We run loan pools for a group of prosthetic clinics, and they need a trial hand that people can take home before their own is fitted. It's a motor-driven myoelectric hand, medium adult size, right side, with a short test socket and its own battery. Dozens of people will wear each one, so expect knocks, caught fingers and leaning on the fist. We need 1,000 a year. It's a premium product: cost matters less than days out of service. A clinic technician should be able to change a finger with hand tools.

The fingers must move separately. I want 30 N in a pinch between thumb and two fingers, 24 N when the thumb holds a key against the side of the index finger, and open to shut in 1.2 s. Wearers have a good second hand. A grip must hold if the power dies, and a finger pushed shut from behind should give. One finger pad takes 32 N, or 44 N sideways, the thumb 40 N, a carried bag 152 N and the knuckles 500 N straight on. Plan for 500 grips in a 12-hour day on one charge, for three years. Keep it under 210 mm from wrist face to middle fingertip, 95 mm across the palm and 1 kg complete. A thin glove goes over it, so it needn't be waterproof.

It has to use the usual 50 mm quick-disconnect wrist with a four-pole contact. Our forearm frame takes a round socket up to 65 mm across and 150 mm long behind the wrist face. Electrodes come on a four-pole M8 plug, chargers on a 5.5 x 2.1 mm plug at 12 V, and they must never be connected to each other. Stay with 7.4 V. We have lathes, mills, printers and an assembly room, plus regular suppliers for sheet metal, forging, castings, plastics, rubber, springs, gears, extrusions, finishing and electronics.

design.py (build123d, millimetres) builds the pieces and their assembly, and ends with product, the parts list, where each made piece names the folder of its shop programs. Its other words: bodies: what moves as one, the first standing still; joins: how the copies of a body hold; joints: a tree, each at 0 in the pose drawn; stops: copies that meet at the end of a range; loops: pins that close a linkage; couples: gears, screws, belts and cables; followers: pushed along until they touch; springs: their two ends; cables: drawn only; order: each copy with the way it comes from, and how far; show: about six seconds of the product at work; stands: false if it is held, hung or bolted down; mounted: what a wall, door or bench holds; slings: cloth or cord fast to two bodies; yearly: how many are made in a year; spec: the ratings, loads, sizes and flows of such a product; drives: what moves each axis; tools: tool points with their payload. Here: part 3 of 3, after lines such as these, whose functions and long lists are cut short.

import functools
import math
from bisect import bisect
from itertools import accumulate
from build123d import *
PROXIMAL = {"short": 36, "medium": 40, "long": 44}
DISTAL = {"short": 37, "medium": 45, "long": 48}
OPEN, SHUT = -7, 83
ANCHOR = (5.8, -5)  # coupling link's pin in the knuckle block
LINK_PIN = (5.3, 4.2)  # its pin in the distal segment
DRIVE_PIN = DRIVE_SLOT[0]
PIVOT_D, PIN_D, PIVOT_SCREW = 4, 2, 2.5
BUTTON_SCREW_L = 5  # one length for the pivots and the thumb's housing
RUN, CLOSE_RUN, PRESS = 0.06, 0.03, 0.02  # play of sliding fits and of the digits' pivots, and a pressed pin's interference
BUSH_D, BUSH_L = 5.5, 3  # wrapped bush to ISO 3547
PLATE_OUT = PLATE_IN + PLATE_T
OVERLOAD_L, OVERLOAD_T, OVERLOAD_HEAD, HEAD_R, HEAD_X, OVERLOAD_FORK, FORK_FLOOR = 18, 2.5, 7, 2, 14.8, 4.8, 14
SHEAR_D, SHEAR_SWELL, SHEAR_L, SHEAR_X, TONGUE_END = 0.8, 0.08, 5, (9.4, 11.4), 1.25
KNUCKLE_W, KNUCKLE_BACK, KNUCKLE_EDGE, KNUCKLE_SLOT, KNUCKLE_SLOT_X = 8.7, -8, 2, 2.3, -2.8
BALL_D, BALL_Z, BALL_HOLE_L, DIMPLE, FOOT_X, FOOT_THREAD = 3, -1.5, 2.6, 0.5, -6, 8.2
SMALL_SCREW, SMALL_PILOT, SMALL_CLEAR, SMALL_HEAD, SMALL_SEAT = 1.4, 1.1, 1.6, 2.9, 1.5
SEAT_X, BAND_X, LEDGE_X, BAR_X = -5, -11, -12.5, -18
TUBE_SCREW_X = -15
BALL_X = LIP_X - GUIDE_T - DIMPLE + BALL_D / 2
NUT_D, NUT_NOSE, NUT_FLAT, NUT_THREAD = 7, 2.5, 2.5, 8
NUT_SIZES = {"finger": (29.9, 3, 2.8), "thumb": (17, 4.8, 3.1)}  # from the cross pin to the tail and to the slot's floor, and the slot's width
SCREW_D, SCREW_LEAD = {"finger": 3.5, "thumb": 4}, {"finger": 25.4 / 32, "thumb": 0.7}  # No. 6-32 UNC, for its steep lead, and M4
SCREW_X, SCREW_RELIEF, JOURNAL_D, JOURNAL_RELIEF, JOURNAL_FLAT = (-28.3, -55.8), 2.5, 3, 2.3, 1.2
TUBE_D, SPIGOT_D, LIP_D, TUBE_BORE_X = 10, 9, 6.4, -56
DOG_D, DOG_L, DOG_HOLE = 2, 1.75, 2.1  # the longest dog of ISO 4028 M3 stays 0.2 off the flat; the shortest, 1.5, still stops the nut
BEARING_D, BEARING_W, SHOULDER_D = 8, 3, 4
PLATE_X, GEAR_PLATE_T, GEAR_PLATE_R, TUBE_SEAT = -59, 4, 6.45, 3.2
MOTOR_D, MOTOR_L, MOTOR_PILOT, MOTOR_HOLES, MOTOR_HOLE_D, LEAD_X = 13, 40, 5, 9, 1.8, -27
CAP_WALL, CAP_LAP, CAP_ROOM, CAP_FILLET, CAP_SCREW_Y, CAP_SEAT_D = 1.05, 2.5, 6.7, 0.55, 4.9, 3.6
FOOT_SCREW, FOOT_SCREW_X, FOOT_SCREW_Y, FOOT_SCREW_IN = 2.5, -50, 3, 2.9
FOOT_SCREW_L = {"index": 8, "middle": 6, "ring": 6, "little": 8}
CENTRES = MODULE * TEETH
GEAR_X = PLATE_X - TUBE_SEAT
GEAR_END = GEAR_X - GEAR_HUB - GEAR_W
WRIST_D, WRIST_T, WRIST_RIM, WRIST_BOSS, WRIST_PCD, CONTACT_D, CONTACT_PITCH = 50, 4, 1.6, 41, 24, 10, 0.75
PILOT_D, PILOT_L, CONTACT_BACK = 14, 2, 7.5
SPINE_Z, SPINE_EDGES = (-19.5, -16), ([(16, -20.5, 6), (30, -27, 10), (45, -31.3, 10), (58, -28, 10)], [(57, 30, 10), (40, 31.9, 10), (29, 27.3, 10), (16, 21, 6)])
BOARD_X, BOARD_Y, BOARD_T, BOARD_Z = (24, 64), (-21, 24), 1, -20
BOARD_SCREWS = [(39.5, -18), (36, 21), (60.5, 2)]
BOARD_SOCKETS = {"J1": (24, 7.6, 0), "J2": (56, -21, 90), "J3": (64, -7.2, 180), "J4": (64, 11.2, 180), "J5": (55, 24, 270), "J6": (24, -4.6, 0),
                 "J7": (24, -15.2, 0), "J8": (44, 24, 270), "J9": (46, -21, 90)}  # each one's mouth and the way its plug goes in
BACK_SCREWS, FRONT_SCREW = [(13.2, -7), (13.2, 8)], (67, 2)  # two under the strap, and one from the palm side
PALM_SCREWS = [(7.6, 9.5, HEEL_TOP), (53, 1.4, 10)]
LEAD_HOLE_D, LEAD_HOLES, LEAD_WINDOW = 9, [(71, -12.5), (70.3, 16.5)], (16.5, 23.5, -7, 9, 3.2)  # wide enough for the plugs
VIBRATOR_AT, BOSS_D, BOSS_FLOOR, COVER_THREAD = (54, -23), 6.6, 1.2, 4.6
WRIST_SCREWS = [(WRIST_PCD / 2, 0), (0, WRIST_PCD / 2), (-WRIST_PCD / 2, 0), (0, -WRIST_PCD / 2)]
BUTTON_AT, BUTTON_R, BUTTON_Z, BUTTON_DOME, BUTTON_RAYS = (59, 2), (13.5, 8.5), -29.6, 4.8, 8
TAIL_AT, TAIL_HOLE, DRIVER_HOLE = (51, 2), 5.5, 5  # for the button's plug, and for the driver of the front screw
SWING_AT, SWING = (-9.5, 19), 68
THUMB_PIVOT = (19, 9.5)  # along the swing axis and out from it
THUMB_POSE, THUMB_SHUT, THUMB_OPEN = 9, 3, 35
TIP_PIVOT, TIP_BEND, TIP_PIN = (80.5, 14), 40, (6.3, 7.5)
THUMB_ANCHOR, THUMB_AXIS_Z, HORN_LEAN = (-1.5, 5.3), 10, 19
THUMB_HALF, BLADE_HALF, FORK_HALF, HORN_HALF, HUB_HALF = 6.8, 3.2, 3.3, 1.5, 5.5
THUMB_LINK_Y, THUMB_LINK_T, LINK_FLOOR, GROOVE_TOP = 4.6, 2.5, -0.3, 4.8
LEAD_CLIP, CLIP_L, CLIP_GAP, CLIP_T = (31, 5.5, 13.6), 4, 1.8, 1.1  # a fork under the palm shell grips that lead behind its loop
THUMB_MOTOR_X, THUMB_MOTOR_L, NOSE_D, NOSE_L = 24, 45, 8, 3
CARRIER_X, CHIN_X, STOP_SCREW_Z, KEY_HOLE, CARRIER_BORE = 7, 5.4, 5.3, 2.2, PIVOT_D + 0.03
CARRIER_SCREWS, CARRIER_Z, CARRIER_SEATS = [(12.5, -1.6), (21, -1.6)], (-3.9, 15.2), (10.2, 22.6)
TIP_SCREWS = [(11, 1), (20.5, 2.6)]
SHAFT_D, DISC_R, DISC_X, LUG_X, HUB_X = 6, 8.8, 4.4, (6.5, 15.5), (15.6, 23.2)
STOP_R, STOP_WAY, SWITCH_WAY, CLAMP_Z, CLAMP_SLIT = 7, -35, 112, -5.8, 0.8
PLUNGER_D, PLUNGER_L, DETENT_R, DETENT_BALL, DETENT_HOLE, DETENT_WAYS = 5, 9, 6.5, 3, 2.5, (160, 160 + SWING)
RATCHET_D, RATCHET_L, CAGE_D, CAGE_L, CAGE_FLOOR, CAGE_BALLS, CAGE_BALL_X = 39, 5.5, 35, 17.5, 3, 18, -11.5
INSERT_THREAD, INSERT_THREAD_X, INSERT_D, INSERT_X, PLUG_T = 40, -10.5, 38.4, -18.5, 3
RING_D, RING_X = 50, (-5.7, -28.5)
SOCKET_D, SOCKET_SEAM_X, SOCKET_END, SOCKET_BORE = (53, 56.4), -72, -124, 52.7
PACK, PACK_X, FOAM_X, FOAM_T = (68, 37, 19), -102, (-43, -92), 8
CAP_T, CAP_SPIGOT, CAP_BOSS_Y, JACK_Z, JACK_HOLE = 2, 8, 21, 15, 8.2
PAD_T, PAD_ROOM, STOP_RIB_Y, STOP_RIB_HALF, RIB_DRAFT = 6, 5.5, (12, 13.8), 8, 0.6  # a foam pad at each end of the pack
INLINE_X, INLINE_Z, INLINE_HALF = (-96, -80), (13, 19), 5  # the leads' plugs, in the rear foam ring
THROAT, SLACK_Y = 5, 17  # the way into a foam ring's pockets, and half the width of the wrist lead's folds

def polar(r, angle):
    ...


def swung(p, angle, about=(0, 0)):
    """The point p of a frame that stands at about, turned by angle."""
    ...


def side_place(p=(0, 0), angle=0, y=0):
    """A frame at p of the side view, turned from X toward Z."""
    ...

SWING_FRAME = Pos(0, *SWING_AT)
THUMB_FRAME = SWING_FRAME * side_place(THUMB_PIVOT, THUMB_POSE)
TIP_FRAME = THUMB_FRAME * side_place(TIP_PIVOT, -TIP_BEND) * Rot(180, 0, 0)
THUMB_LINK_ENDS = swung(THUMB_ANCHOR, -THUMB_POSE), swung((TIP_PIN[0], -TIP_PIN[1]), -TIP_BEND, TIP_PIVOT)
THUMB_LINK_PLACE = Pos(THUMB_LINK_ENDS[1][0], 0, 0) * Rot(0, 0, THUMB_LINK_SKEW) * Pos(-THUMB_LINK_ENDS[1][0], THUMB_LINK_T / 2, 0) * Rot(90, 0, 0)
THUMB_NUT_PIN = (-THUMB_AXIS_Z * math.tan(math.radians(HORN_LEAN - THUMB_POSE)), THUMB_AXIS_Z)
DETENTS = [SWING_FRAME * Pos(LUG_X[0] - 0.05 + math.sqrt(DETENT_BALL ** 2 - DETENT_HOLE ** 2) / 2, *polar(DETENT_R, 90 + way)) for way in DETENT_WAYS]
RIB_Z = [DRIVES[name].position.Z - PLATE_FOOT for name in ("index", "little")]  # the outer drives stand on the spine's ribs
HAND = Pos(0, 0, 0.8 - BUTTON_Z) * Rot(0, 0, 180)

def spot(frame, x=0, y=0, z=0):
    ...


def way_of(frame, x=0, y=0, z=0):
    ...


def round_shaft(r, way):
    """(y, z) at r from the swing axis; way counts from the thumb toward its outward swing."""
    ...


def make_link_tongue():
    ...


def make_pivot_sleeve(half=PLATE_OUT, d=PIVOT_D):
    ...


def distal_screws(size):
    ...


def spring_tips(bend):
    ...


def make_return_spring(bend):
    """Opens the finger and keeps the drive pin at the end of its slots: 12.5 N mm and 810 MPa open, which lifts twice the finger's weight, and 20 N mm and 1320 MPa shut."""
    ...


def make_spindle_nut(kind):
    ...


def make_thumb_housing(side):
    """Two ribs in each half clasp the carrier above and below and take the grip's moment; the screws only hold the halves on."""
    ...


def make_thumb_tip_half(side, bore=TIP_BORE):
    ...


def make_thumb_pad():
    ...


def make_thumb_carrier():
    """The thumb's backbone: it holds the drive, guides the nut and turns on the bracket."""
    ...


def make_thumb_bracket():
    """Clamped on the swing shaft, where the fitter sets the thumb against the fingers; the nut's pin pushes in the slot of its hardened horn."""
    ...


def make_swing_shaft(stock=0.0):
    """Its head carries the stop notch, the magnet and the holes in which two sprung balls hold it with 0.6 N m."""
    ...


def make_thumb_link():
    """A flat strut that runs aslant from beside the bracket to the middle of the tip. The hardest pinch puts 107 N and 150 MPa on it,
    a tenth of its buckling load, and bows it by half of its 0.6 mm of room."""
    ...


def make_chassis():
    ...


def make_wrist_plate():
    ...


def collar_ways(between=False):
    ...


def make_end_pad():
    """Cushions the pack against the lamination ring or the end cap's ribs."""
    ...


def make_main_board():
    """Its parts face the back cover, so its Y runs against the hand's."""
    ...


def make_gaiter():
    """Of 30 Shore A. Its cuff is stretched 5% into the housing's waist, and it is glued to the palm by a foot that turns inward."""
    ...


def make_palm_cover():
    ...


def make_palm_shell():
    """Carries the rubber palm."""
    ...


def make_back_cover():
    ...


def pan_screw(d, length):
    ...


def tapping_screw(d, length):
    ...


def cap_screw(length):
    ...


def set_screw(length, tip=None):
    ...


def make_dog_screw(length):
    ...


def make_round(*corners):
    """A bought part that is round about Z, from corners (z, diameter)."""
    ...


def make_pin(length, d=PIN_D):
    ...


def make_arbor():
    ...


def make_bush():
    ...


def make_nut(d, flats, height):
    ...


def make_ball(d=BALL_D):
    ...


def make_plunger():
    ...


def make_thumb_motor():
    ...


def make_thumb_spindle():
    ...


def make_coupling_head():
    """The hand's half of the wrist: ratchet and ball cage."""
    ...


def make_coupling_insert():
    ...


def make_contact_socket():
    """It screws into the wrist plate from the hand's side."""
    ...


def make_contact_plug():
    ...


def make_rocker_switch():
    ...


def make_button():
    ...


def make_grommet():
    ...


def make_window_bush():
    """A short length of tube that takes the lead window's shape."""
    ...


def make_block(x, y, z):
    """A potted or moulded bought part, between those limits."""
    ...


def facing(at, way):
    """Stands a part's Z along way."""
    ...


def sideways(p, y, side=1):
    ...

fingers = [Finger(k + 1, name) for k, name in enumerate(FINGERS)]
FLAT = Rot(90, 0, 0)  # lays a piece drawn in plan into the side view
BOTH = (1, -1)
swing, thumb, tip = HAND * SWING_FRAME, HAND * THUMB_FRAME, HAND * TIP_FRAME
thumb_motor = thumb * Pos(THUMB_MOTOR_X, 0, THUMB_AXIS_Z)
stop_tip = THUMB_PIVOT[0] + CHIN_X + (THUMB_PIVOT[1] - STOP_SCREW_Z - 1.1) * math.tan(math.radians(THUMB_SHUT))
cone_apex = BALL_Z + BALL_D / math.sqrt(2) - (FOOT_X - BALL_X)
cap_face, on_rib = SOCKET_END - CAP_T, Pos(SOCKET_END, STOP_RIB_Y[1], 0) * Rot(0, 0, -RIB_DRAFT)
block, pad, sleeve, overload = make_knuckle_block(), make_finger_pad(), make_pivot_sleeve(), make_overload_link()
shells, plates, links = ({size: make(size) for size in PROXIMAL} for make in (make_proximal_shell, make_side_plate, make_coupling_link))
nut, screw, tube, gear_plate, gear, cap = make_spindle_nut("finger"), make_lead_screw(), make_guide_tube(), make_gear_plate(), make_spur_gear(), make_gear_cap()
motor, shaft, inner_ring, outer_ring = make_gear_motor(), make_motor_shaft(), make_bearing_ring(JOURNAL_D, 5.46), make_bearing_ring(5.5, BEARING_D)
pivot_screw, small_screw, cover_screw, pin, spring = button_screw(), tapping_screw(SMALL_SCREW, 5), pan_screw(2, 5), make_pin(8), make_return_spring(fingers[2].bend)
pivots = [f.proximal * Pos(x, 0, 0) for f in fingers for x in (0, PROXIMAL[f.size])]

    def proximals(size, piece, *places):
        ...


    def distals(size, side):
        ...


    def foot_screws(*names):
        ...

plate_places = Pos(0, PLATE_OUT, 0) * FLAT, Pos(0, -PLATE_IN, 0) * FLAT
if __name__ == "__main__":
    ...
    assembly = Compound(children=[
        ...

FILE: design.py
        *[HAND * Plane.YZ.offset(x).location * make_end_pad() for x in (PACK_X + PACK[0], PACK_X - PAD_T)],  # End pad
        *[HAND * Rot(turn, 0, 0) * make_block(INLINE_X, (-INLINE_HALF, INLINE_HALF), INLINE_Z) for turn in (0, 180)],  # Lead plug
        HAND * on_rib * make_block((1, 15), (0, 4), (-7, 7)),  # Charger-1
        HAND * Rot(180, 0, 0) * on_rib * make_block((9, 14), (0, 3), (-4, 4)),  # Electrode fuse-1
        HAND * Plane((cap_face, 0, 0), (0, 1, 0), (-1, 0, 0)).location * make_rocker_switch(),  # Power switch-1
        HAND * facing((cap_face, 0, JACK_Z), (-1, 0, 0)) * make_round((-13, 6.5), (-8, 6.5), (-8, 8), (0, 8), (0, 10), (2, 10), (2, 5.6), (-6, 5.6)),  # Charging jack-1
        HAND * facing((SOCKET_END, 0, JACK_Z), (1, 0, 0)) * make_nut(8, 13, 4),  # Charging jack nut-1
        HAND * facing((cap_face, 0, -JACK_Z), (-1, 0, 0)) * make_round((-13, 6), (-8, 6), (-8, 8), (0, 8), (0, 11), (2, 11), (2, 6), (-5, 6)),  # Electrode jack-1
        HAND * facing((SOCKET_END, 0, -JACK_Z), (1, 0, 0)) * make_nut(8, 13, 4),  # Electrode jack nut-1
        HAND * make_coupling_insert(),  # Coupling insert-1
        HAND * make_contact_plug(),  # Contact plug-1
        HAND * make_coupling_head(),  # Coupling head-1
        HAND * make_contact_socket(),  # Contact socket-1
        HAND * make_wrist_plate(),  # Wrist plate-1
        *[HAND * facing((-CAGE_FLOOR, y, z), (-1, 0, 0)) * cap_screw(12) for y, z in WRIST_SCREWS],  # Wrist screw
        HAND * make_chassis(),  # Chassis-1
        *[HAND * Pos(x, y, SPINE_Z[0]) * make_grommet() for x, y in LEAD_HOLES],  # Grommet
        HAND * make_window_bush(),  # Window bush-1
        HAND * Pos(0, 0, BOARD_Z) * Rot(180, 0, 0) * make_main_board(),  # Main board-1
        *[HAND * facing((x, y, BOARD_Z - BOARD_T), (0, 0, -1)) * cover_screw for x, y in BOARD_SCREWS],  # Board screw
        HAND * Pos(*VIBRATOR_AT, RIB_Z[0]) * make_round((0, 8), (2.7, 8)),  # Vibrator-1
        HAND * make_back_cover(),  # Back cover-1
        *[HAND * facing((x, y, SPINE_Z[0] - BOSS_FLOOR), (0, 0, -1)) * cover_screw for x, y in BACK_SCREWS],  # Back screw
        HAND * Pos(*FRONT_SCREW, SPINE_Z[1]) * tapping_screw(2.2, 9.5),  # Front screw-1
        HAND * Pos(*BUTTON_AT, BUTTON_Z) * make_button(),  # Program button-1
        HAND * Pos(PALM_SCREWS[1]) * make_round((-29, 2), (-26, 2), (-26, 3.2), (0, 3.2), (0, 2), (-5, 2)),  # Spacer-1
        HAND * make_palm_shell(),  # Palm shell-1
        *[HAND * Pos(x, y, z + BOSS_FLOOR) * cover_screw for x, y, z in PALM_SCREWS],  # Palm screw
        HAND * make_palm_cover(),  # Palm cover-1
        HAND * make_gaiter(),  # Gaiter-1
        *[f.tube * tube for f in fingers],  # Guide tube
        *[f.tube * facing((TUBE_SCREW_X, 0, DOG_L - 6 - (SPIGOT_D - CLOSE_RUN) / 2), (0, 0, -1)) * make_dog_screw(6) for f in fingers],  # Tube set screw
        *[f.drive * gear_plate for f in fingers],  # Gear plate
        *[f.drive * Pos(PLATE_X - GEAR_PLATE_T, 0, 0) * cap for f in fingers],  # Gear cap
        *[f.drive * facing((PLATE_X - GEAR_PLATE_T - CAP_ROOM - CAP_WALL, CAP_SCREW_Y, CENTRES / 2), (-1, 0, 0)) * pan_screw(1.6, 10) for f in fingers],  # Gear cap screw
        *foot_screws("middle", "ring"),  # Short foot screw
        *foot_screws("index", "little"),  # Long foot screw

        *[f.drive * Pos(GEAR_X, 0, 0) * outer_ring for f in fingers],  # Bearing outer ring
        *[f.drive * Pos(GEAR_X, 0, 0) * inner_ring for f in fingers],  # Bearing inner ring
        *[f.drive * screw for f in fingers],  # Lead screw
        *[f.drive * Pos(GEAR_X, 0, z) * gear for f in fingers for z in (0, CENTRES)],  # Spur gear
        *[f.drive * facing((GEAR_END, 0, 0), (-1, 0, 0)) * make_nut(3, 5.5, 1.5) for f in fingers],  # Gear nut
        *[f.motor * Rot(90 - 90 * f.lead_side, 0, 0) * motor for f in fingers],  # Finger motor
        *[f.motor * shaft for f in fingers],  # Finger motor shaft
        *[f.motor * facing((-GEAR_PLATE_T, s * MOTOR_HOLES / 2, 0), (-1, 0, 0)) * pan_screw(1.6, 6) for f in fingers for s in BOTH],  # Motor screw
        *[f.nut * nut for f in fingers],  # Spindle nut
        *[place * sideways((0, 0), -3) * make_pin(6) for place in [*(f.nut for f in fingers), thumb * side_place(THUMB_NUT_PIN)]],  # Taper pin
        *[f.overload * overload for f in fingers],  # Overload link
        *[f.overload * Pos(0, OVERLOAD_T / 2, 0) * FLAT * make_link_tongue() for f in fingers],  # Link tongue
        *[f.overload * sideways((x, 0), -SHEAR_L / 2) * make_pin(SHEAR_L, SHEAR_D + SHEAR_SWELL) for f in fingers for x in SHEAR_X],  # Shear pin
        *[f.overload * sideways((OVERLOAD_L, 0), -7) * make_pin(14) for f in fingers],  # Drive pin
        *[f.root * block for f in fingers],  # Knuckle block
        *[f.root * sideways((0, 0), s * (KNUCKLE_W - BUSH_L) / 2) * make_bush() for f in fingers for s in BOTH],  # Knuckle bush
        *[f.root * Pos(BALL_X, 0, BALL_Z) * make_ball() for f in fingers],  # Locking ball
        *[f.root * Pos(FOOT_X, 0, cone_apex + 8.2) * set_screw(8, (1.3, 0.4)) for f in fingers],  # Finger set screw
        *proximals("short", shells, Pos()),  # Short proximal shell
        *proximals("medium", shells, Pos()),  # Medium proximal shell
        *proximals("long", shells, Pos()),  # Long proximal shell
        *proximals("short", plates, *plate_places),  # Short side plate
        *proximals("medium", plates, *plate_places),  # Medium side plate
        *proximals("long", plates, *plate_places),  # Long side plate
        *[f.link * FLAT * links["short"] for f in fingers if f.size == "short"],  # Short coupling link
        *[f.link * FLAT * links["medium"] for f in fingers if f.size == "medium"],  # Medium coupling link
        *[f.link * FLAT * links["long"] for f in fingers if f.size == "long"],  # Long coupling link
        *distals("short", -1),  # Short distal body
        *distals("medium", -1),  # Medium distal body
        *distals("long", -1),  # Long distal body
        *distals("short", 1),  # Short distal cover
        *distals("medium", 1),  # Medium distal cover
        *distals("long", 1),  # Long distal cover
        *[f.distal * sideways(p, SMALL_SEAT) * small_screw for f in fingers for p in distal_screws(f.tip)],  # Distal screw
        *[f.distal * Pos(DISTAL[f.tip], 0, 0) * pad for f in fingers],  # Finger pad
        *[f.root * sideways(ANCHOR, -4) * pin for f in fingers],  # Anchor pin
        swing * sideways(swung(THUMB_ANCHOR, 0, THUMB_PIVOT), -6) * pin,  # Anchor pin-5
        *[f.distal * sideways(LINK_PIN, -4) * pin for f in fingers],  # Link pin
        tip * sideways(TIP_PIN, -4) * pin,  # Link pin-5
        pivots[1] * FLAT * make_return_spring(fingers[0].bend),  # Index spring-1
        *[place * FLAT * spring for place in pivots[3::2]],  # Return spring
        *[place * FLAT * make_arbor() for place in pivots[1::2]],  # Spring arbor
        *[place * Rot(0, 0, 90) * sleeve for place in pivots],  # Pivot sleeve
        *[place * sideways((0, 0), s * PLATE_OUT, s) * pivot_screw for place in pivots for s in BOTH],  # Pivot screw
        swing * make_swing_shaft(),  # Swing shaft-1
        swing * facing((LUG_X[0] - 1.05, *round_shaft(DETENT_R, SWITCH_WAY - SWING)), (1, 0, 0)) * make_round((0, 3), (1, 3)),  # Magnet-1
        HAND * Pos(LUG_X[0] + 0.3, SWING_AT[0] - 6, SWING_AT[1] - 2.5) * make_block((0, 4), (-3, 0), (-2, 2)),  # Thumb position sensor-1
        *[swing * facing((LUG_X[0], *round_shaft(DETENT_R, way)), (1, 0, 0)) * make_plunger() for way in DETENT_WAYS],  # Ball plunger
        *[HAND * detent * make_ball(DETENT_BALL) for detent in DETENTS],  # Detent ball
        swing * facing((DISC_X + 0.2, *round_shaft(STOP_R, STOP_WAY)), (1, 0, 0)) * pin,  # Stop pin-1
        swing * make_thumb_bracket(),  # Thumb bracket-1
        swing * sideways((sum(HUB_X) / 2, CLAMP_Z), HUB_HALF) * cap_screw(10),  # Thumb clamp screw-1
        swing * facing((stop_tip - 8, 0, STOP_SCREW_Z), (-1, 0, 0)) * set_screw(8),  # Thumb stop screw-1
        thumb * make_thumb_carrier(),  # Thumb carrier-1
        thumb * sideways((0, 0), -6) * make_pin(12, PIVOT_D),  # Thumb pivot pin-1
        thumb_motor * make_thumb_motor(),  # Thumb motor-1
        thumb_motor * make_thumb_spindle(),  # Thumb spindle-1
        thumb * side_place(THUMB_NUT_PIN, 180) * make_spindle_nut("thumb"),  # Thumb nut-1
        thumb * THUMB_LINK_PLACE * make_thumb_link(),  # Thumb link-1
        thumb * make_thumb_housing(1),  # Inner thumb housing-1
        thumb * make_thumb_housing(-1),  # Outer thumb housing-1
        *[thumb * sideways(p, s * (PLATE_OUT + BOSS_FLOOR), s) * pivot_screw for s in BOTH for p in CARRIER_SCREWS],  # Housing screw
        tip * Rot(0, 0, 90) * make_pivot_sleeve(THUMB_HALF, PIVOT_D - CLOSE_RUN),  # Tip sleeve-1
        *[thumb * sideways(TIP_PIVOT, s * THUMB_HALF, s) * pivot_screw for s in BOTH],  # Pivot screw
        tip * make_thumb_tip_half(-1),  # Thumb tip body-1
        tip * make_thumb_tip_half(1),  # Thumb tip cover-1
        *[tip * sideways(p, SMALL_SEAT) * small_screw for p in TIP_SCREWS],  # Distal screw
        tip * make_thumb_pad(),  # Thumb pad-1
    ])


# ================================================================ Product
BLACK, GLOSS, SOFT = "#1d1e1f plastic", "#111113 plastic", "#323332 rubber"


def made(name, material, finish, *threads, **more):
    return {name: {"folder": name.lower().replace(" ", "_"), "material": material, "finish": finish, **({"threads": threads} if threads else {}), **more}}


def bought(name, what, finish=None, grams=None, *threads, **more):
    return {name: {"bought": what, **{key: value for key, value in dict(finish=finish, grams=grams, threads=threads).items() if value}, **more}}


def thread(male, d, pitch, start, end):
    return {"male": male, "d": d, "pitch": pitch, "from": start, "to": end}


def joint(name, on, moves, frame, axis=(0, -1, 0), kind="hinge", **more):
    return {"name": name, "type": kind, "on": on, "moves": moves, "at": spot(frame), "axis": way_of(frame, *axis), **more}


def loop(a, b, frame, **more):
    return {"between": [a, b], "at": spot(frame), "axis": way_of(frame, y=1), **more}


def put(copies, frame=None, *moves, **more):
    """A step of the order; its moves lead from the piece's place outward, in that frame."""
    step = {"put": [copies] if isinstance(copies, str) else copies, **more}
    path = [way_of(frame, *move) for move in moves]
    return step | ({"path": path} if len(path) > 1 else {"from": path[0].normalized(), "travel": path[0].length} if path else {})


def numbered(piece, *numbers):
    return [f"{piece}-{n}" for n in numbers]


def grip(*angles):
    return {f.name: angle - f.flexion for f, angle in zip(fingers, angles)}


def plates_of(f):
    name, n = f.sized("side plate").rsplit("-", 1)
    return numbered(name, 2 * int(n) - 1, 2 * int(n))


def finger_bodies(f):
    screw_gear, motor_gear = f.each("Spur gear", 2)
    return {
        f"{f.name} proximal": [f.sized("proximal shell"), *plates_of(f), *f.each("Pivot sleeve", 2), *f.each("Pivot screw", 4), f.spring, *f.one("Spring arbor")],
        f"{f.name} distal": [f.sized("distal body"), f.sized("distal cover"), *f.each("Distal screw", 3), *f.one("Finger pad", "Link pin")],
        f"{f.name} coupling link": [f.sized("coupling link")],
        f"{f.name} overload link": [*f.one("Overload link", "Link tongue", "Drive pin"), *f.each("Shear pin", 2)],
        f"{f.name} nut": f.one("Spindle nut", "Taper pin"),
        f"{f.name} screw": [*f.one("Lead screw", "Bearing inner ring", "Gear nut"), screw_gear],
        f"{f.name} rotor": [*f.one("Finger motor shaft"), motor_gear],
    }


def fixed_to_hand(f):
    return [*f.one("Guide tube", "Tube set screw", "Gear plate", "Gear cap", "Gear cap screw", "Bearing outer ring", "Finger motor", "Knuckle block", "Locking ball", "Finger set screw", "Anchor pin"),
            *f.each("Motor screw", 2), *f.each("Knuckle bush", 2), *f.foot_screws]


def finger_joints(f):
    n, along = f.name, (1, 0, 0)
    return [
        joint(n, "hand", f"{n} proximal", f.root, range=[OPEN - f.flexion, SHUT - f.flexion]),
        joint(f"{n} middle joint", f"{n} proximal", f"{n} distal", f.distal),
        joint(f"{n} coupling link", "hand", f"{n} coupling link", f.link),
        joint(f"{n} nut", "hand", f"{n} nut", f.nut, along, "slide"),
        joint(f"{n} overload link", f"{n} nut", f"{n} overload link", f.nut),
        joint(f"{n} screw", "hand", f"{n} screw", f.drive * Pos(GEAR_X + BEARING_W / 2, 0, 0), along),
        joint(f"{n} rotor", "hand", f"{n} rotor", f.motor, along),
    ]


def drive_steps(f):
    d, (screw_gear, motor_gear) = f.drive, f.each("Spur gear", 2)
    steps = [put(f.one("Guide tube")), put(f.one("Lead screw"), d, (-40, 0, 0)), put(f.one("Bearing outer ring", "Bearing inner ring"), d, (-15, 0, 0)),
             put(f.one("Gear plate"), d, (-15, 0, 0)), put(f.one("Finger motor", "Finger motor shaft"), d, (55, 0, 0)), put(f.each("Motor screw", 2), d, (-15, 0, 0)),
             put(motor_gear, d, (-12, 0, 0)), put(screw_gear, d, (-12, 0, 0)), put(f.one("Gear nut"), d, (-8, 0, 0)), put(f.one("Gear cap"), d, (-14, 0, 0)), put(f.one("Gear cap screw"), d, (-14, 0, 0))]
    return [{"group": f"{f.name} drive", "steps": steps}, put(f"@{f.name} drive", d, (-5.7, 0, 0), (0, 0, 50)), put(f.foot_screws, d, (0, 0, -15))]


def palm_steps():
    return [put("Chassis-1"), put("Stop pin-1", HAND, (-15, 0, 0)), *(put([f"Ball plunger-{n}", f"Detent ball-{n}"], HAND, (15, 0, 0)) for n in (1, 2)),
            put("Thumb position sensor-1", HAND, (0, -15, 0)), put("Vibrator-1", HAND, (0, 0, 45)),
            put(numbered("Grommet", 1, 2), in_place="opened"), put("Window bush-1", HAND, (0, 0, -15)),
            *(step for f in fingers for step in drive_steps(f)),
            put("Spacer-1", HAND, (0, 0, 40)), put("Palm shell-1", HAND, (0, 0, 45)), put(numbered("Palm screw", 1, 2), HAND, (0, 0, 15))]


def finger_steps(f):
    r, link = f.root, f.sized("coupling link")
    segment = [{"group": f"{f.name} segment", "steps": [put(f.sized("proximal shell")), put(plates_of(f), f.proximal, (0, 0, 25))]}, put(f"@{f.name} segment", f.proximal, (0, 0, -30))]
    inside = [put(f.one("Link pin"), r, (0, 12, 0)), put(link, r, (0, 15, 0))] if f.flexion > 0 else []
    distal = [put(f.sized("distal body")), *inside, put(f.spring, r, (0, 12, 0)), put(f.one("Spring arbor"), r, (0, 12, 0)), put(f.sized("distal cover"), r, (0, 15, 0)),
              put(f.each("Distal screw", 3), r, (0, 15, 0)), put(f.one("Finger pad"), f.distal, (10, 0, 10))]
    pivots = [put(f.each("Pivot sleeve", 2), r, (0, 20, 0)), put(f.each("Pivot screw", 4)[::2], r, (0, 10, 0)), put(f.each("Pivot screw", 4)[1::2], r, (0, -10, 0)),
              put(f.one("Locking ball"), r, (-8, 0, 0))]
    knuckle = [put(f.one("Knuckle block")), *(put(bush, r, (0, 8 * side, 0)) for bush, side in zip(f.each("Knuckle bush", 2), (1, -1)))]
    if f.flexion > 0:
        return [*distal, *segment, {"group": f"{f.name} knuckle", "steps": knuckle}, put(f"@{f.name} knuckle", f.proximal, (-25, 0, 0)), put(f.one("Anchor pin"), r, (0, 15, 0)), *pivots]
    return [*knuckle, put(link, r, (15, 0, 0)), put(f.one("Anchor pin"), r, (0, 15, 0)), *segment,
            {"group": f"{f.name} tip", "steps": distal}, put(f"@{f.name} tip", f.proximal, (25, 0, -4)), put(f.one("Link pin"), r, (0, 15, 0)), *pivots]


def with_finger(hand, f):
    """The steps so far, and one more finger. It is held root up, so that its ball lies sunk in the foot, while the hand's guide slides over it.
    It is locked before its overload link covers the set screw."""
    r, name = f.root, f"hand before its {f.name} finger"
    dog = put(f.one("Tube set screw"), f.tube, (0, 0, -25))
    slide = put(f"@{name}", r, (0, 0, -14.5), (-60, 0, 0), aside=dict.fromkeys(f.one("Locking ball"), way_of(r, DIMPLE + 0.2)))
    if f.flexion > 0:
        pull = {"group": f"{f.name} pull", "steps": [put(f.one("Spindle nut")), put(f.one("Link tongue"), r, (10, 0, 0)), put(f.one("Taper pin"), r, (0, -10, 0))]}
        return [{"group": name, "steps": [*hand, pull, put(f"@{f.name} pull", r, (45, 0, 0)), dog]}, *finger_steps(f), slide, put(f.one("Finger set screw"), r, (0, 0, 23), (0, 14, 0)),
                put(f.one("Overload link"), f.overload, (2.4, 0, 0), (2, 0, 12), (0, 14, 0)), put(f.each("Shear pin", 2)[0], r, (0, 5.5, 0), (2.5, 0, 0), (0, 5, 0)),
                put(f.each("Shear pin", 2)[1], r, (0, 10, 0)), put(f.one("Drive pin"), r, (0, 18, 0))]
    pull = {"group": f"{f.name} pull", "steps": [put(f.one("Overload link")), put(f.one("Link tongue"), f.overload, (-8, 0, 0)), put(f.each("Shear pin", 2), r, (0, 10, 0))]}
    return [{"group": name, "steps": hand}, *finger_steps(f), slide, put(f.one("Finger set screw"), r, (0, 0, 30)),
            put(f.one("Spindle nut"), r, (27, 0, 0), (0, 0, 30)), dog, pull, put(f"@{f.name} pull", r, (0, 0, 20)), put(f.one("Taper pin", "Drive pin"), r, (0, -20, 0))]


def lead(d, colour, *points):
    return {"d": d, "finish": f"{colour} plastic", "through": list(points)}


def on(name, frame, at, way):
    return [name, spot(frame, *at), way_of(frame, *way).normalized()]


def inside(at, way):
    return on("hand", HAND, at, way)


def plugged(socket, aside=0):
    x, y, way = BOARD_SOCKETS[socket]
    return inside((*swung((0, aside), way, (x, y)), BOARD_Z - BOARD_T - 1.2), (*polar(1, way), 0))


def finger_lead(f):
    """From the motor's terminals to the back of the spine: the inner fingers' through a hole, the outer ones' round its edge."""
    first = on("hand", f.drive, (LEAD_X, f.lead_side * (MOTOR_D / 2 + 0.9), CENTRES - 1.5), (0, 0, -1))
    if f.n in (2, 3):
        x, y = LEAD_HOLES[f.n - 2]
        middle = [inside((x + 0.8, y + 0.8 * f.lead_side, SPINE_Z[1] + 1), (0, 0, -1))]
    else:
        middle = [inside((60, 1.1 + f.lead_side * 30.7, SPINE_Z[0] + 0.5), (-0.5, -0.7 * f.lead_side, -1))]
    return lead(MOTOR_LEAD, "black", first, *middle, plugged(f"J{f.n + 1}"))


def thumb_lead():
    """It is pinched in the carrier's groove and in the palm shell's fork. Between them a loop runs out along the swing axis, where the swing only twists it."""
    in_thumb = [((THUMB_MOTOR_X + THUMB_MOTOR_L - 3, 3.3, 4.2), (-1, 0.25, -0.5)), ((52, 4.1, 3.3), BACK), *(((x, PLATE_OUT - 0.9, 3), BACK) for x in CARRIER_SEATS[::-1]), ((0, 9, -3), (-0.1, 0.1, -1))]
    round_hub = [((HUB_X[1] + 3, 7, 0.5), (1, -0.5, 0)), ((HUB_X[1] + 13, 0, 0), (1, -0.4, -0.1))]
    in_hand = [((43.5, -3, 13.2), (0, 1, -0.45)), (LEAD_CLIP, BACK), ((19.5, 1.5, 5), (-0.05, -0.45, -1)), ((18.2, -2, -15.8), (0, 0, -1))]
    return lead(MOTOR_LEAD, "black", *(on("thumb", THUMB, *p) for p in in_thumb), *(on("thumb base", SWUNG, *p) for p in round_hub), *(inside(*p) for p in in_hand), plugged("J6"))


def wrist_lead(d, colour, y):
    """From the wrist contact through the heel and the spine's window to the board."""
    return lead(d, colour, inside((CONTACT_BACK, y, 0), X), inside((18.2, 2.5 + y, -10), (0, 0.25, -1)), inside((18.2, 3.8 + y, -16.4), (0, 0.2, -1)), plugged("J1", 1.5 * y))


def socket_lead(d, colour, *points):
    return lead(d, colour, *(on("socket", HAND, *p) for p in points))


def supply_leads(colour, side):
    """One pole from the pack through its plug, the switch and the wrist lead's plug to the wrist. The loops let the end cap be drawn off to reach the plugs."""
    y, z = 2.5 * side, sum(INLINE_Z) / 2
    loops = [socket_lead(SUPPLY_LEAD, colour, ((SWITCH_TAGS - 1.5, y, 2.4 * up), (0, 0, up)), ((SWITCH_TAGS - 1, 8 * side, 14 * up), (0.2, side, 0.4 * up)),
                         ((PACK_X - 1, 17 * side, 15 * up), X), ((PACK_X + 5, 13 * side, 19 * up), (0, -side, up)), ((PACK_X, 9 * side, 22 * up), BACK),
                         ((PACK_X - 5, 5.7 * side, 19 * up), (0, -side, -up)), ((INLINE_X[0], y, z * up), X)) for up in (1, -1)]
    return [from_pack(SUPPLY_LEAD, colour, y), *loops, to_wrist(SUPPLY_LEAD, colour, y)]


def from_pack(d, colour, y):
    return socket_lead(d, colour, ((INLINE_X[1] + 20, y, PACK[2] / 2), (-1, 0, 0.6)), ((INLINE_X[1], y, sum(INLINE_Z) / 2), BACK))


def thermistor_leads():
    """Two cores from the pack's thermistor, through the middle poles of its plug and a service loop, to the charger's sensor input."""
    return [from_pack(1.2, "yellow", 0),
            socket_lead(1.2, "yellow", ((INLINE_X[0], 0, sum(INLINE_Z) / 2), BACK), ((PACK_X - 9, 4, 21), (-0.5, 1, 0.3)), ((PACK_X - 9, 19, 12), (0.3, 0.6, -1)), ((PACK_X + 2, 22, 5), X),
                        ((PACK_X + 7, 22, 0), (0, 0, -1)), ((PACK_X + 2, 22, -5), BACK), ((SOCKET_END + 11, STOP_RIB_Y[1] + 3.9, -4), (-1, -1, 0)))]


def to_wrist(d, colour, y):
    """One core of the wrist lead, 150 long: it is plugged 45 mm outside the socket's mouth, and its slack is then fed back between the foam rings."""
    z, pitch = -sum(INLINE_Z) / 2, (FOAM_X[0] - INLINE_X[1]) / 4
    folds = [((INLINE_X[1] + pitch * (k + step / 2), side * (SLACK_Y - abs(step) * pitch / 2), z + 1.5 + 0.7 * y), (1 - abs(step), -side * step, 0))
             for k, side in ((1, 1), (2, -1), (3, 1)) for step in (-1, 0, 1)]
    return socket_lead(d, colour, ((INLINE_X[1], y, z), X), *folds, ((FOAM_X[0], y, z), X), ((FOAM_X[0] + FOAM_T, y, z + 1.2), (1, 0, 0.3)), ((RING_X[1], y, -12.5), (1, 0, 0.2)), ((PLUG_BACK, y, -12), X))


X, BACK, PLUG_BACK, SWITCH_TAGS, JACK_TAGS = (1, 0, 0), (-1, 0, 0), INSERT_X - PLUG_T, SOCKET_END - CAP_T + 17.1, SOCKET_END - CAP_T + 13
SWUNG, THUMB, TIP = HAND * SWING_FRAME, HAND * THUMB_FRAME, HAND * TIP_FRAME
MOTOR_LEAD, SUPPLY_LEAD = 2, 1.5  # eight cores of AWG 28, and one of AWG 20
GEAR_MOTOR = "coreless DC gear motor 13 x 40, 7.4 V 6 W, planetary gearbox 9:1, with two-channel encoder and plug"
SCREW_DRIVE = "coreless DC screw drive motor 13 x 45, 7.4 V 6 W, planetary gearbox 20:1, four-point bearing for 500 N, lead screw M4, with two-channel encoder and plug"
THRUST_BEARING, PLUNGER = "full-complement four-point ball bearing 3 x 8 x 3, 500 N axial, 850 N static", "spring ball plunger M5 x 9, 30 N"
WRIST_COUPLING, WRIST_CONTACT = "prosthetic quick-disconnect wrist coupling with ratchet", "four-pole coaxial wrist contact (slip ring), 6 A, with leads and keyed plug"
NYLON, DURAL, STAINLESS = "PA6-GF30", "aluminium 7075-T6", "stainless spring steel 301"
HAND_OPEN = grip(OPEN, OPEN, OPEN, OPEN) | {"thumb": THUMB_POSE - THUMB_OPEN}

product = {
    "name": "Myoelectric prosthetic hand",
    "yearly": 1000,
    "pieces": functools.reduce(dict.__or__, [
        made("Socket tube", "ABS", BLACK), made("Collar", "acetal (POM)", BLACK), made("Lamination ring", "aluminium 6061-T6", "#1d1e1f anodised"),
        made("End cap", "ABS", BLACK), *(made(name, "foam", "dark grey foam") for name in ("Foam ring", "End pad")), made("Wrist plate", DURAL, "aluminium"), made("Chassis", DURAL, "aluminium"),
        made("Main board", "FR4", "green"), made("Back cover", "PC-ABS", GLOSS), made("Palm shell", "PC-ABS", BLACK), made("Palm cover", "rubber EPDM", SOFT),
        made("Gaiter", "rubber EPDM", SOFT), made("Guide tube", DURAL, "aluminium"), made("Gear plate", DURAL, "aluminium"), made("Gear cap", "PC-ABS", BLACK),
        made("Lead screw", "stainless steel 303", "stainless steel", thread(True, SCREW_D["finger"], SCREW_LEAD["finger"], (SCREW_X[0], 0, 0), (SCREW_X[1], 0, 0))),
        made("Spur gear", "brass C360", "brass"), *(made(name, "phosphor bronze", "bronze") for name in ("Overload link", "Link tongue")),
        made("Knuckle block", "aluminium A356", "aluminium"),  # A356 is aged to T6
        *(made(name, "nickel silver", "stainless steel", thread(False, SCREW_D[kind], SCREW_LEAD[kind], (-NUT_SIZES[kind][0], 0, 0), (NUT_THREAD - NUT_SIZES[kind][0], 0, 0)))
          for name, kind in (("Spindle nut", "finger"), ("Thumb nut", "thumb"))),
        *(made(f"{size.capitalize()} {piece}", NYLON, GLOSS) for size in PROXIMAL for piece in ("proximal shell", "distal body", "distal cover")),
        *(made(f"{size.capitalize()} {piece}", STAINLESS, "stainless steel") for size in PROXIMAL for piece in ("side plate", "coupling link")),
        *(made(name, STAINLESS, "stainless steel", flexible=True) for name in ("Index spring", "Return spring")),
        *(made(name, "rubber NBR", SOFT) for name in ("Finger pad", "Thumb pad")),
        *(made(name, "stainless steel 303", "stainless steel") for name in ("Pivot sleeve", "Tip sleeve")), made("Swing shaft", "stainless steel 420", "stainless steel"),
        *(made(name, NYLON, GLOSS) for name in ("Inner thumb housing", "Outer thumb housing", "Thumb tip body", "Thumb tip cover")),
        made("Thumb bracket", "stainless steel 420", "stainless steel"), made("Thumb carrier", DURAL, "aluminium"), made("Thumb link", STAINLESS, "stainless steel"),
        bought("Finger motor", GEAR_MOTOR, "black steel", 25, *(thread(False, 1.6, 0.35, (0, s * MOTOR_HOLES / 2, 0), (3, s * MOTOR_HOLES / 2, 0)) for s in (-1, 1))),
        bought("Finger motor shaft", GEAR_MOTOR, "steel", 0.6),
        bought("Thumb motor", SCREW_DRIVE, "black steel", 29, thread(True, NOSE_D, 0.5, (0, 0, 0), (-NOSE_L, 0, 0))),
        bought("Thumb spindle", SCREW_DRIVE, "steel", 2, thread(True, SCREW_D["thumb"], SCREW_LEAD["thumb"], (-NOSE_L, 0, 0), (-15.7, 0, 0))),
        bought("Bearing outer ring", THRUST_BEARING, "steel", 0.5), bought("Bearing inner ring", THRUST_BEARING, "steel", 0.3),
        bought("Coupling head", WRIST_COUPLING, "stainless steel", 45),
        bought("Coupling insert", WRIST_COUPLING, "black steel", 18, thread(True, INSERT_THREAD, 1, (-RATCHET_L, 0, 0), (INSERT_THREAD_X, 0, 0))),
        bought("Contact socket", f"socket of a {WRIST_CONTACT}", "black plastic", 4, thread(True, CONTACT_D, CONTACT_PITCH, (0, 0, 0), (WRIST_T + PILOT_L, 0, 0))),
        bought("Contact plug", f"pin of a {WRIST_CONTACT}", "black plastic", 8),
        bought("Battery", "lithium-ion battery pack 2S 18650, 7.4 V 2200 mAh, with protection circuit, fuse and thermistor", "blue plastic", 95),
        bought("Power switch", "double-pole changeover rocker switch 19 x 13, 6 A", "black plastic", 4), bought("Charging jack", "JACK 5.5x2.1"),
        *(bought(name, "ISO4035 M8x1") for name in ("Charging jack nut", "Electrode jack nut")),
        bought("Charger", "potted switching charge controller for 2S lithium-ion, 9 to 20 V in with reverse diode, 8.4 V 0.5 A, thermistor input", "black plastic", 1.5),
        bought("Electrode fuse", "resettable fuse 50 mA, potted, 8 x 5 x 3", "yellow plastic", 0.2), bought("Lead plug", "keyed four-pole wire-to-wire connector, 2 mm pitch, 6 A, mated pair", "white plastic", 1),
        bought("Electrode jack", "keyed four-pole M8 panel socket, IEC 61076-2-104", "steel", 3, thread(True, 8, 1, (0, 0, 0), (0, 0, -8))),
        bought("Program button", "self-adhesive membrane switch, oval 27 x 17, with tail and plug", "black plastic", 0.5),
        bought("Vibrator", "self-adhesive coin vibrator 8 x 2.7, 3 V 0.2 W, with plug", "steel", 0.8),
        bought("Thumb position sensor", "unipolar Hall sensor 3.3 V, on at 6 mT and off at 4 mT, potted, 4 x 4 x 3, with plug", "black plastic", 0.2), bought("Magnet", "MAGNET 3x1"),
        bought("Ball plunger", PLUNGER, "stainless steel", 0.9, thread(True, PLUNGER_D, 0.8, (0, 0, 0), (0, 0, PLUNGER_L))), bought("Detent ball", PLUNGER, "chrome", 0.1),
        bought("Spacer", "round slotted spacer M2 x 26, male and female", "brass", 1.7, thread(True, 2, 0.4, (0, 0, -26), (0, 0, -29)), thread(False, 2, 0.4, (0, 0, 0), (0, 0, -5))),
        bought("Collar screw", "ISO 7046 countersunk cross-head screw M4 x 8", "steel", 0.9, thread(True, 4, 0.7, (0, 0, -1.75), (0, 0, -8))),
        bought("Finger set screw", "ISO 4027 cone-point set screw M3 x 8", "steel", 0.3, thread(True, 3, 0.5, (0, 0, 0), (0, 0, -7))),
        bought("Taper pin", "ISO 8734 plain dowel pin 2 m6 x 6 with tapered ends, hardened stainless", "steel", 0.15), bought("Locking ball", "BALL 3"),
        bought("Shear pin", "ISO 8750 coiled spring pin 0.8 x 5, austenitic stainless, 300 N in double shear", "steel", 0.02), bought("Thumb pivot pin", "ISO2338 4x12"),
        bought("Spring arbor", "PTFE sleeve 4 x 6 x 5", "white plastic", 0.17), bought("Knuckle bush", "ISO 3547 wrapped bush 4 x 5.5 x 3, PTFE-lined, 250 MPa static", "steel", 0.25),
        bought("Drive pin", "ISO 8742 centre-grooved pin 2 x 14, hardened stainless", "steel", 0.35),
        *(bought(name, "ISO 8745 half-grooved pin 2 x 8, hardened stainless", "steel", 0.2) for name in ("Anchor pin", "Link pin", "Stop pin")),
        bought("Grommet", "slit rubber grommet 6 x 9 x 12", "black rubber", 0.3, material="rubber"),
        bought("Window bush", "silicone tube 13 x 0.5, cut to 4, as a cable bush", "black rubber", 0.1, material="silicone"),
        bought("Tube set screw", "ISO 4028 dog-point set screw M3 x 6", "steel", 0.2, thread(True, 3, 0.5, (0, 0, 0), (0, 0, DOG_L - 6))),
        *(bought(name, "ISO7045 M2x5") for name in ("Board screw", "Back screw", "Palm screw")),
        bought("End cap screw", "TAPPING 2.2x6.5"), bought("Distal screw", "TAPPING 1.4x5"), bought("Wrist screw", "ISO4762 M3x12"), bought("Thumb clamp screw", "ISO4762 M3x10"),
        bought("Thumb stop screw", "ISO4026 M3x8"), bought("Gear nut", "ISO4035 M3"), bought("Motor screw", "ISO7045 M1.6x6"), bought("Gear cap screw", "ISO7045 M1.6x10"),
        *(bought(f"{size} foot screw", f"ISO 7046 countersunk cross-head screw M2.5 x {length}, class 8.8", "steel", 0.3, thread(True, FOOT_SCREW, 0.45, (0, 0, -1.1), (0, 0, -length)))
          for size, length in (("Short", FOOT_SCREW_L["middle"]), ("Long", FOOT_SCREW_L["index"]))),
        bought("Front screw", "TAPPING 2.2x9.5"), *(bought(name, f"ISO7380 M2.5x{BUTTON_SCREW_L}", "stainless steel") for name in ("Pivot screw", "Housing screw")),
    ]),
    "bodies": {
        "socket": ["Socket tube-1"],
        "hand": ["Chassis-1", "Coupling head-1", "Contact socket-1", "Wrist plate-1", *numbered("Wrist screw", 1, 2, 3, 4), "Main board-1", *numbered("Board screw", 1, 2, 3), "Vibrator-1",
                 *numbered("Grommet", 1, 2), "Window bush-1", "Back cover-1", *numbered("Back screw", 1, 2), "Front screw-1", "Program button-1", "Spacer-1", "Palm shell-1", *numbered("Palm screw", 1, 2), "Palm cover-1", "Gaiter-1",
                 "Thumb position sensor-1", *numbered("Ball plunger", 1, 2), "Stop pin-1", *(copy for f in fingers for copy in fixed_to_hand(f))],
        **{name: copies for f in fingers for name, copies in finger_bodies(f).items()},
        "thumb base": ["Thumb bracket-1", "Swing shaft-1", "Magnet-1", "Thumb clamp screw-1", "Thumb stop screw-1", "Anchor pin-5", "Thumb pivot pin-1"],
        "thumb": ["Thumb carrier-1", "Thumb motor-1", "Inner thumb housing-1", "Outer thumb housing-1", *numbered("Housing screw", 1, 2, 3, 4), "Tip sleeve-1", *numbered("Pivot screw", 17, 18)],
        "thumb tip": ["Thumb tip body-1", "Thumb tip cover-1", *numbered("Distal screw", 13, 14), "Thumb pad-1", "Link pin-5"],
        "thumb link": ["Thumb link-1"], "thumb nut": ["Thumb nut-1", "Taper pin-5"], "thumb spindle": ["Thumb spindle-1"], "detent 1": ["Detent ball-1"], "detent 2": ["Detent ball-2"],
    },
    # Every thread in metal is set with medium thread locker; lead screws, nuts, gears, the links' pins and the thumb's pivot and horn run in molybdenum grease, which also keeps each locking ball in its hole.
    "joins": [
        *(join for f in fingers for join in [
            *([pin, half, "press"] for pin in f.each("Shear pin", 2) for half in f.one("Overload link", "Link tongue")),
            *([bush, *f.one("Knuckle block"), "press"] for bush in f.each("Knuckle bush", 2)), *([sleeve, plate, "press"] for sleeve in f.each("Pivot sleeve", 2) for plate in plates_of(f)),
            [*f.one("Taper pin", "Spindle nut"), "press"], [*f.one("Drive pin", "Overload link"), "press"], [*f.one("Anchor pin", "Knuckle block"), "press"],
            [*f.one("Link pin"), f.sized("distal body"), "press"], [*f.one("Finger pad"), f.sized("distal body"), "glue"],
            *([f.sized("proximal shell"), plate, "overmould"] for plate in plates_of(f))]),
        ["Taper pin-5", "Thumb nut-1", "press"], ["Anchor pin-5", "Thumb bracket-1", "press"], ["Link pin-5", "Thumb tip body-1", "press"], ["Thumb pad-1", "Thumb tip body-1", "glue"],
        ["Thumb pivot pin-1", "Thumb bracket-1", "press"], ["Thumb bracket-1", "Swing shaft-1", "clamp"], ["Magnet-1", "Swing shaft-1", "glue"], ["Stop pin-1", "Chassis-1", "press"], ["Thumb position sensor-1", "Chassis-1", "glue"],
        ["Vibrator-1", "Chassis-1", "glue"], ["Window bush-1", "Chassis-1", "glue"], ["Program button-1", "Back cover-1", "glue"], ["Gaiter-1", "Palm cover-1", "glue"],
        ["Power switch-1", "End cap-1", "snap"], *([ring, held, "press"] for ring in numbered("Foam ring", 1, 2) for held in ("Battery-1", "Socket tube-1")),
        ["Socket tube-1", "Lamination ring-1", "glue"], ["Charger-1", "End cap-1", "glue"], ["Electrode fuse-1", "End cap-1", "glue"],
        *([pad, "Battery-1", "glue"] for pad in numbered("End pad", 1, 2)), *([plug, "Foam ring-2", "press"] for plug in numbered("Lead plug", 1, 2)),
    ],
    "joints": [
        joint("wrist", "socket", "hand", HAND * Pos(CAGE_BALL_X, 0, 0), (1, 0, 0), holds_by=["Coupling head-1", "Coupling insert-1"]),
        *(j for f in fingers for j in finger_joints(f)),
        joint("thumb swing", "hand", "thumb base", SWUNG * Pos(sum(LUG_X) / 2, 0, 0), (1, 0, 0), range=[0, SWING], holds_by=["Detent ball-1", "Swing shaft-1"],
              after={"thumb": THUMB_POSE - THUMB_OPEN}),
        joint("thumb", "thumb base", "thumb", THUMB, (0, 1, 0), range=[THUMB_POSE - THUMB_OPEN, THUMB_POSE - THUMB_SHUT], after={"middle": HAND_OPEN["middle"]}),
        joint("thumb tip", "thumb", "thumb tip", TIP),
        joint("thumb link", "thumb base", "thumb link", THUMB * side_place(THUMB_LINK_ENDS[0], y=-THUMB_LINK_Y)),
        joint("thumb nut", "thumb", "thumb nut", THUMB * side_place(THUMB_NUT_PIN), (1, 0, 0), "slide"),
        joint("thumb spindle", "thumb", "thumb spindle", THUMB * Pos(THUMB_MOTOR_X, 0, THUMB_AXIS_Z), (1, 0, 0)),
        *(joint(f"detent {n}", "hand", f"detent {n}", HAND * detent, (1, 0, 0), "slide", range=[0, 0.8]) for n, detent in enumerate(DETENTS, 1)),
    ],
    "followers": [{"joint": f"detent {n}", "between": [f"Detent ball-{n}", "Swing shaft-1"], "toward": -1} for n in (1, 2)],

    "stops": [*({"joint": "thumb swing", "at": at, "between": ["Swing shaft-1", "Stop pin-1"]} for at in (0, SWING)),
              *({"joint": f.name, "at": OPEN - f.flexion, "between": f.one("Spindle nut", "Tube set screw")} for f in fingers)],
    "loops": [
        *(loop(f"{f.name} coupling link", f"{f.name} distal", f.distal * side_place(LINK_PIN)) for f in fingers),
        *(loop(f"{f.name} overload link", f"{f.name} proximal", f.proximal * side_place(DRIVE_PIN)) for f in fingers),
        loop("thumb link", "thumb tip", TIP * side_place(TIP_PIN)),
        loop("thumb base", "thumb nut", THUMB * side_place(THUMB_NUT_PIN), type="slot", along=way_of(SWUNG * side_place(angle=HORN_LEAN), z=1)),
    ],
    "couples": [
        *({"follows": f"{f.name} screw", "drive": f"{f.name} nut", "ratio": -360 / SCREW_LEAD["finger"], "between": f.one("Lead screw", "Spindle nut")} for f in fingers),
        *({"follows": f"{f.name} rotor", "drive": f"{f.name} screw", "ratio": -1, "between": f.each("Spur gear", 2)[::-1]} for f in fingers),
        {"follows": "thumb spindle", "drive": "thumb nut", "ratio": -360 / SCREW_LEAD["thumb"], "between": ["Thumb spindle-1", "Thumb nut-1"]},
    ],
    "springs": [{"copy": f.spring, **{key: [f"{f.name} {part}", spot(f.proximal * Pos(PROXIMAL[f.size], 0, 0) * Rot(90, 0, 0), *end)]
                                     for key, part, end in zip(("from", "to"), ("proximal", "distal"), spring_tips(f.bend))}} for f in fingers],
    "slings": [["Gaiter-1", "hand", "thumb"]],  # a rubber boot, glued to the palm and gripping the thumb, that folds between them
    # Motors: 4.4 mN m/A, 1.8 ohm and 16,000 rpm; bridge, fuse, leads and pack add 0.95 ohm.
    # Finger: 2.6 A, 9:1 at 80%, spur pair and bearing 95%, screw 37% at friction 0.12: 225 N (180 N at 0.17) and 23 mm/s, on a crank of 12 mm fully open and 15 mm in the grips.
    # Thumb: 2 A, 20:1 at 75%, screw 30%: 345 N on a 10 mm crank. The screws lock themselves and hold a grip without current or brake.
    # So "rated" is the torque of the short pulse that tightens a grip, and not a lasting one
    "drives": [*({"joint": f.name, "by": f.one("Finger motor", "Finger motor shaft"), "rated": 2.5, "peak": 2.7, "speed": 90} for f in fingers),
               {"joint": "thumb", "by": ["Thumb motor-1", "Thumb spindle-1"], "rated": 3.1, "peak": 3.4, "speed": 35}],
    # Each of two fingers gives half of the 36.6 N three-digit grip, and the thumb the 26.5 N key grip.
    "tools": [*({"on": f.one("Finger pad")[0], "at": spot(f.distal, DISTAL[f.tip] - 14, 0, 3), "payload_kg": 1.85} for f in fingers),
              {"on": "Thumb pad-1", "at": spot(TIP, 22, 0, 10), "payload_kg": 2.7}],
    # Rails: 7.4 V, 6 A at most, from the pack through the power switch and two rings of the wrist contact to J1; 3.3 V, 0.15 A from step-down converter U7 (0.5 A) on the board.
    # The power switch is also the stop. It puts both poles of the pack either on the hand or on the charger, so no adapter is ever joined to the electrodes; these are fed through a 50 mA fuse.
    # The pack's 10 k thermistor has two cores of its own to the charger, which charges only between 0 and 45 deg C.
    # A motor and its encoder (3.3 V) share an eight-core lead, with two cores and two 1.5 A contacts to each pole: index to little finger on J2 to J5 and drivers U2 to U5, thumb on J6 and U6.
    # A motor runs on 0.3 A. Its driver limits it to 2.6 A (thumb 2 A), and a resettable fuse ends a stall that lasts. U1 tightens two digits at a time, for 0.15 s: 5.4 A in all.
    # After a power cut, the first opening runs each nut at 0.5 A on to its stop, which zeroes the count.
    # Inputs of U1: two electrode signals on J1, thumb position sensor on J7, program button on J8. Outputs: vibrator on J9 through Q1, and the buzzer.
    "cables": [
        *supply_leads("red", 1), *supply_leads("black", -1), to_wrist(1.2, "grey", 0), *thermistor_leads(),
        socket_lead(1.2, "black", ((JACK_TAGS, 1, JACK_Z), (0.4, 1, 0)), ((SOCKET_END + 10, 16, 7), (0, 0, -1))),  # charging jack to charger, two cores
        socket_lead(1.2, "black", ((SOCKET_END + 12, 16, -7), (0, 0, -1)), ((SOCKET_END + 12, 11.5, -11), (0, -1, 0)), ((SWITCH_TAGS - 3.5, 3, -2.4), (0, -0.6, 1))),  # charger to switch, two cores
        socket_lead(0.8, "red", ((SWITCH_TAGS - 3.5, -3, 2.4), (0, -0.6, 1)), ((SOCKET_END + 11, -11.5, 10.5), (0, -1, 0)), ((SOCKET_END + 11, -15.3, 4), (0, 0, -1))),  # switch to fuse
        socket_lead(0.8, "red", ((SOCKET_END + 11, -15.3, -4), (0, 0, -1)), ((JACK_TAGS, -1.5, -JACK_Z), (-0.4, 1, 0))),
        socket_lead(1.2, "grey", ((JACK_TAGS, 0, -JACK_Z), X), ((PACK_X - 1, 0.6, -19.5), (0, 0, -1)), ((PACK_X - 5.5, 0, -24), (-1, 0, 0)), ((PACK_X - 10, -0.6, -20), (0, 0, 1)),
                    ((INLINE_X[0], 0, -sum(INLINE_Z) / 2), X)),  # both signals and ground, from the electrode jack
        wrist_lead(SUPPLY_LEAD, "red", -2), wrist_lead(1.2, "grey", 0), wrist_lead(SUPPLY_LEAD, "black", 2),
        *(finger_lead(f) for f in fingers),
        thumb_lead(),
        lead(0.9, "black", inside((LUG_X[0] + 4.3, SWING_AT[0] - 7.5, SWING_AT[1] - 3), X), inside((17, -16.8, 11), (0, 0.1, -1)), inside((18.6, -4.6, -17.5), (0, 0, -1)), plugged("J7")),
        lead(0.8, "black", inside((VIBRATOR_AT[0], VIBRATOR_AT[1] - 4, RIB_Z[0] + 1.3), (0, -1, 0)), inside((VIBRATOR_AT[0] - 0.5, -31.5, -16.5), (-0.2, 0, -1)),
             inside((VIBRATOR_AT[0] - 4, -27, -21.5), (-1, 1, -0.3)), plugged("J9")),
        lead(0.3, "clear", inside((*TAIL_AT, BUTTON_Z), (0, 0, 1)), inside((TAIL_AT[0] - 3, TAIL_AT[1], -26.3), (-1, 0, 0)), inside((32, 9, -25.5), (0, 1, 0)),  # slack to plug it with the cover off
             inside((44, 24.5, -24.3), (0, 1, 0)), inside((44, 25.8, -23.2), (0, 0, 1)), plugged("J8")),
    ],
    "order": [
        *functools.reduce(with_finger, fingers, palm_steps()),
        {"group": "thumb", "steps": [
            put("Thumb carrier-1"), put(["Thumb motor-1", "Thumb spindle-1"], THUMB, (25, 0, 0)), put("Thumb nut-1", THUMB, (-22, 0, 0)),
            {"group": "bracket", "steps": [put("Thumb bracket-1"), put("Thumb stop screw-1", SWUNG, (-14, 0, 0)), put("Thumb clamp screw-1", SWUNG, (0, 14, 0))]},
            put("@bracket", THUMB, (-25, 0, 0)), put("Taper pin-5", THUMB, (0, -12, 0)), put("Thumb pivot pin-1", THUMB, (0, 16, 0)), put("Anchor pin-5", THUMB, (0, -14, 0)),
            {"group": "thumb tip", "steps": [put("Thumb tip body-1"), put("Link pin-5", TIP, (0, 12, 0)), put("Thumb link-1", TIP, (0, 12, 0)), put("Thumb tip cover-1", TIP, (0, 15, 0)),
                                             put(numbered("Distal screw", 13, 14), TIP, (0, 18, 0)), put("Thumb pad-1", TIP, (8, 0, 14))]},
            put("@thumb tip", THUMB, (0, -30, 0)), put("Inner thumb housing-1", THUMB, (0, 20, 0)), put("Outer thumb housing-1", THUMB, (0, -20, 0)),
            put(numbered("Housing screw", 1, 2), THUMB, (0, 14, 0)), put(numbered("Housing screw", 3, 4), THUMB, (0, -14, 0)), put("Tip sleeve-1", THUMB, (0, 22, 0)),
            put("Pivot screw-17", THUMB, (0, 10, 0)), put("Pivot screw-18", THUMB, (0, -10, 0))]},
        put("@thumb", SWUNG, (0, 0, 50)),
        {"group": "shaft", "steps": [put("Swing shaft-1"), put("Magnet-1", HAND, (-8, 0, 0))]}, put("@shaft", HAND, (-25, 0, 0)),
        {"group": "wrist", "steps": [put("Wrist plate-1"), put("Contact socket-1", HAND, (25, 0, 0))]}, put("@wrist", HAND, (-15, 0, 0)),
        put(["Coupling head-1", "Coupling insert-1"], HAND, (-20, 0, 0)), put(numbered("Wrist screw", 1, 2, 3, 4), HAND, (-35, 0, 0)),
        # Every lead is plugged in while the board lies open, the button's last.
        put("Main board-1", HAND, (0, 0, -20)), put(numbered("Board screw", 1, 2, 3), HAND, (0, 0, -15)),
        {"group": "back", "steps": [put("Back cover-1"), put("Program button-1", HAND, (0, 0, -10))]}, put("@back", HAND, (0, 0, -30)),
        put(numbered("Back screw", 1, 2), HAND, (0, 0, -18)), put("Front screw-1", HAND, (0, 0, 46), (-8, 0, 0), (0, 60, 0)),
        put("Palm cover-1", in_place="opened"), put("Gaiter-1", in_place="opened"),  # both are stretched on
        put("Contact plug-1", HAND, (-35, 0, 0)), put("Lamination ring-1", HAND, (-30, 0, 0)), put("Collar-1", HAND, (-20, 0, 0)), put("Socket tube-1", HAND, (-20, 0, 0)),
        *(put(f"Collar screw-{k + 1}", HAND, way * 12) for k, way in enumerate(collar_ways())),
        # The wrist lead hangs out of the socket's mouth. It is laid into the foam rings' open pockets and held there while the pack slides in; both plugs are mated outside.
        {"group": "battery", "steps": [put("Battery-1"), put("Foam ring-1", HAND, (30, 0, 0)), put("Foam ring-2", HAND, (-30, 0, 0)),
                                       put("End pad-1", HAND, (10, 0, 0)), put("End pad-2", HAND, (-10, 0, 0))]},
        put("@battery", HAND, (-100, 0, 0)), put(numbered("Lead plug", 1, 2), HAND, (-50, 0, 0)),
        {"group": "end cap", "steps": [put("End cap-1"), put(["Power switch-1", "Charging jack-1", "Electrode jack-1"], HAND, (-25, 0, 0)),
                                       put(["Charging jack nut-1", "Electrode jack nut-1", "Charger-1", "Electrode fuse-1"], HAND, (25, 0, 0))]},
        put("@end cap", HAND, (-25, 0, 0)), put("End cap screw-1", HAND, (0, 12, 0)), put("End cap screw-2", HAND, (0, -12, 0)),
    ],
    "show": [
        {"move": {"thumb": HAND_OPEN["thumb"]}, "seconds": 0.5},
        {"move": HAND_OPEN, "seconds": 0.8},
        {"move": {"thumb": -2.5}, "seconds": 0.7},
        {"move": grip(30.8, 35.5, 66, 66), "seconds": 0.9},  # three-digit grip
        {"move": grip(OPEN, OPEN, OPEN, OPEN) | {"thumb": -12}, "seconds": 0.9},
        {"move": {"thumb swing": SWING, "thumb": HAND_OPEN["thumb"], "wrist": -20}, "seconds": 0.7},
        {"move": grip(45, 55, 60, 66) | {"thumb": -2.6}, "seconds": 0.9},  # key grip
        {"move": grip(OPEN, 66, 66, 66) | {"thumb": HAND_OPEN["thumb"]}, "seconds": 0.7},  # pointing
        {"move": {"thumb swing": 0, "wrist": 0}, "seconds": 0.6},
        {"move": dict.fromkeys(HAND_OPEN, 0), "seconds": 0.5},
    ],
    "stands": False,
    "mounted": ["Socket tube-1"],
    "spec": {"grams": 591 + 230,
             "volts": 7.4, "run_hours": 12,
             "loads": [{"on": "Finger pad-1", "newtons": 32, "way": way_of(fingers[0].distal, z=-1)}, {"on": "Finger pad-1", "newtons": 44, "way": way_of(fingers[0].distal, y=-1)},
                       {"on": "Thumb pad-1", "newtons": 40, "way": way_of(TIP, z=-1)},
                       *({"on": "Chassis-1", "newtons": load, "way": way_of(HAND, *way), "at": spot(fingers[1].root, SEAT_X)} for load, way in ((500, (-1, 0, 0)), (152, (0, 0, -1))))]},
}
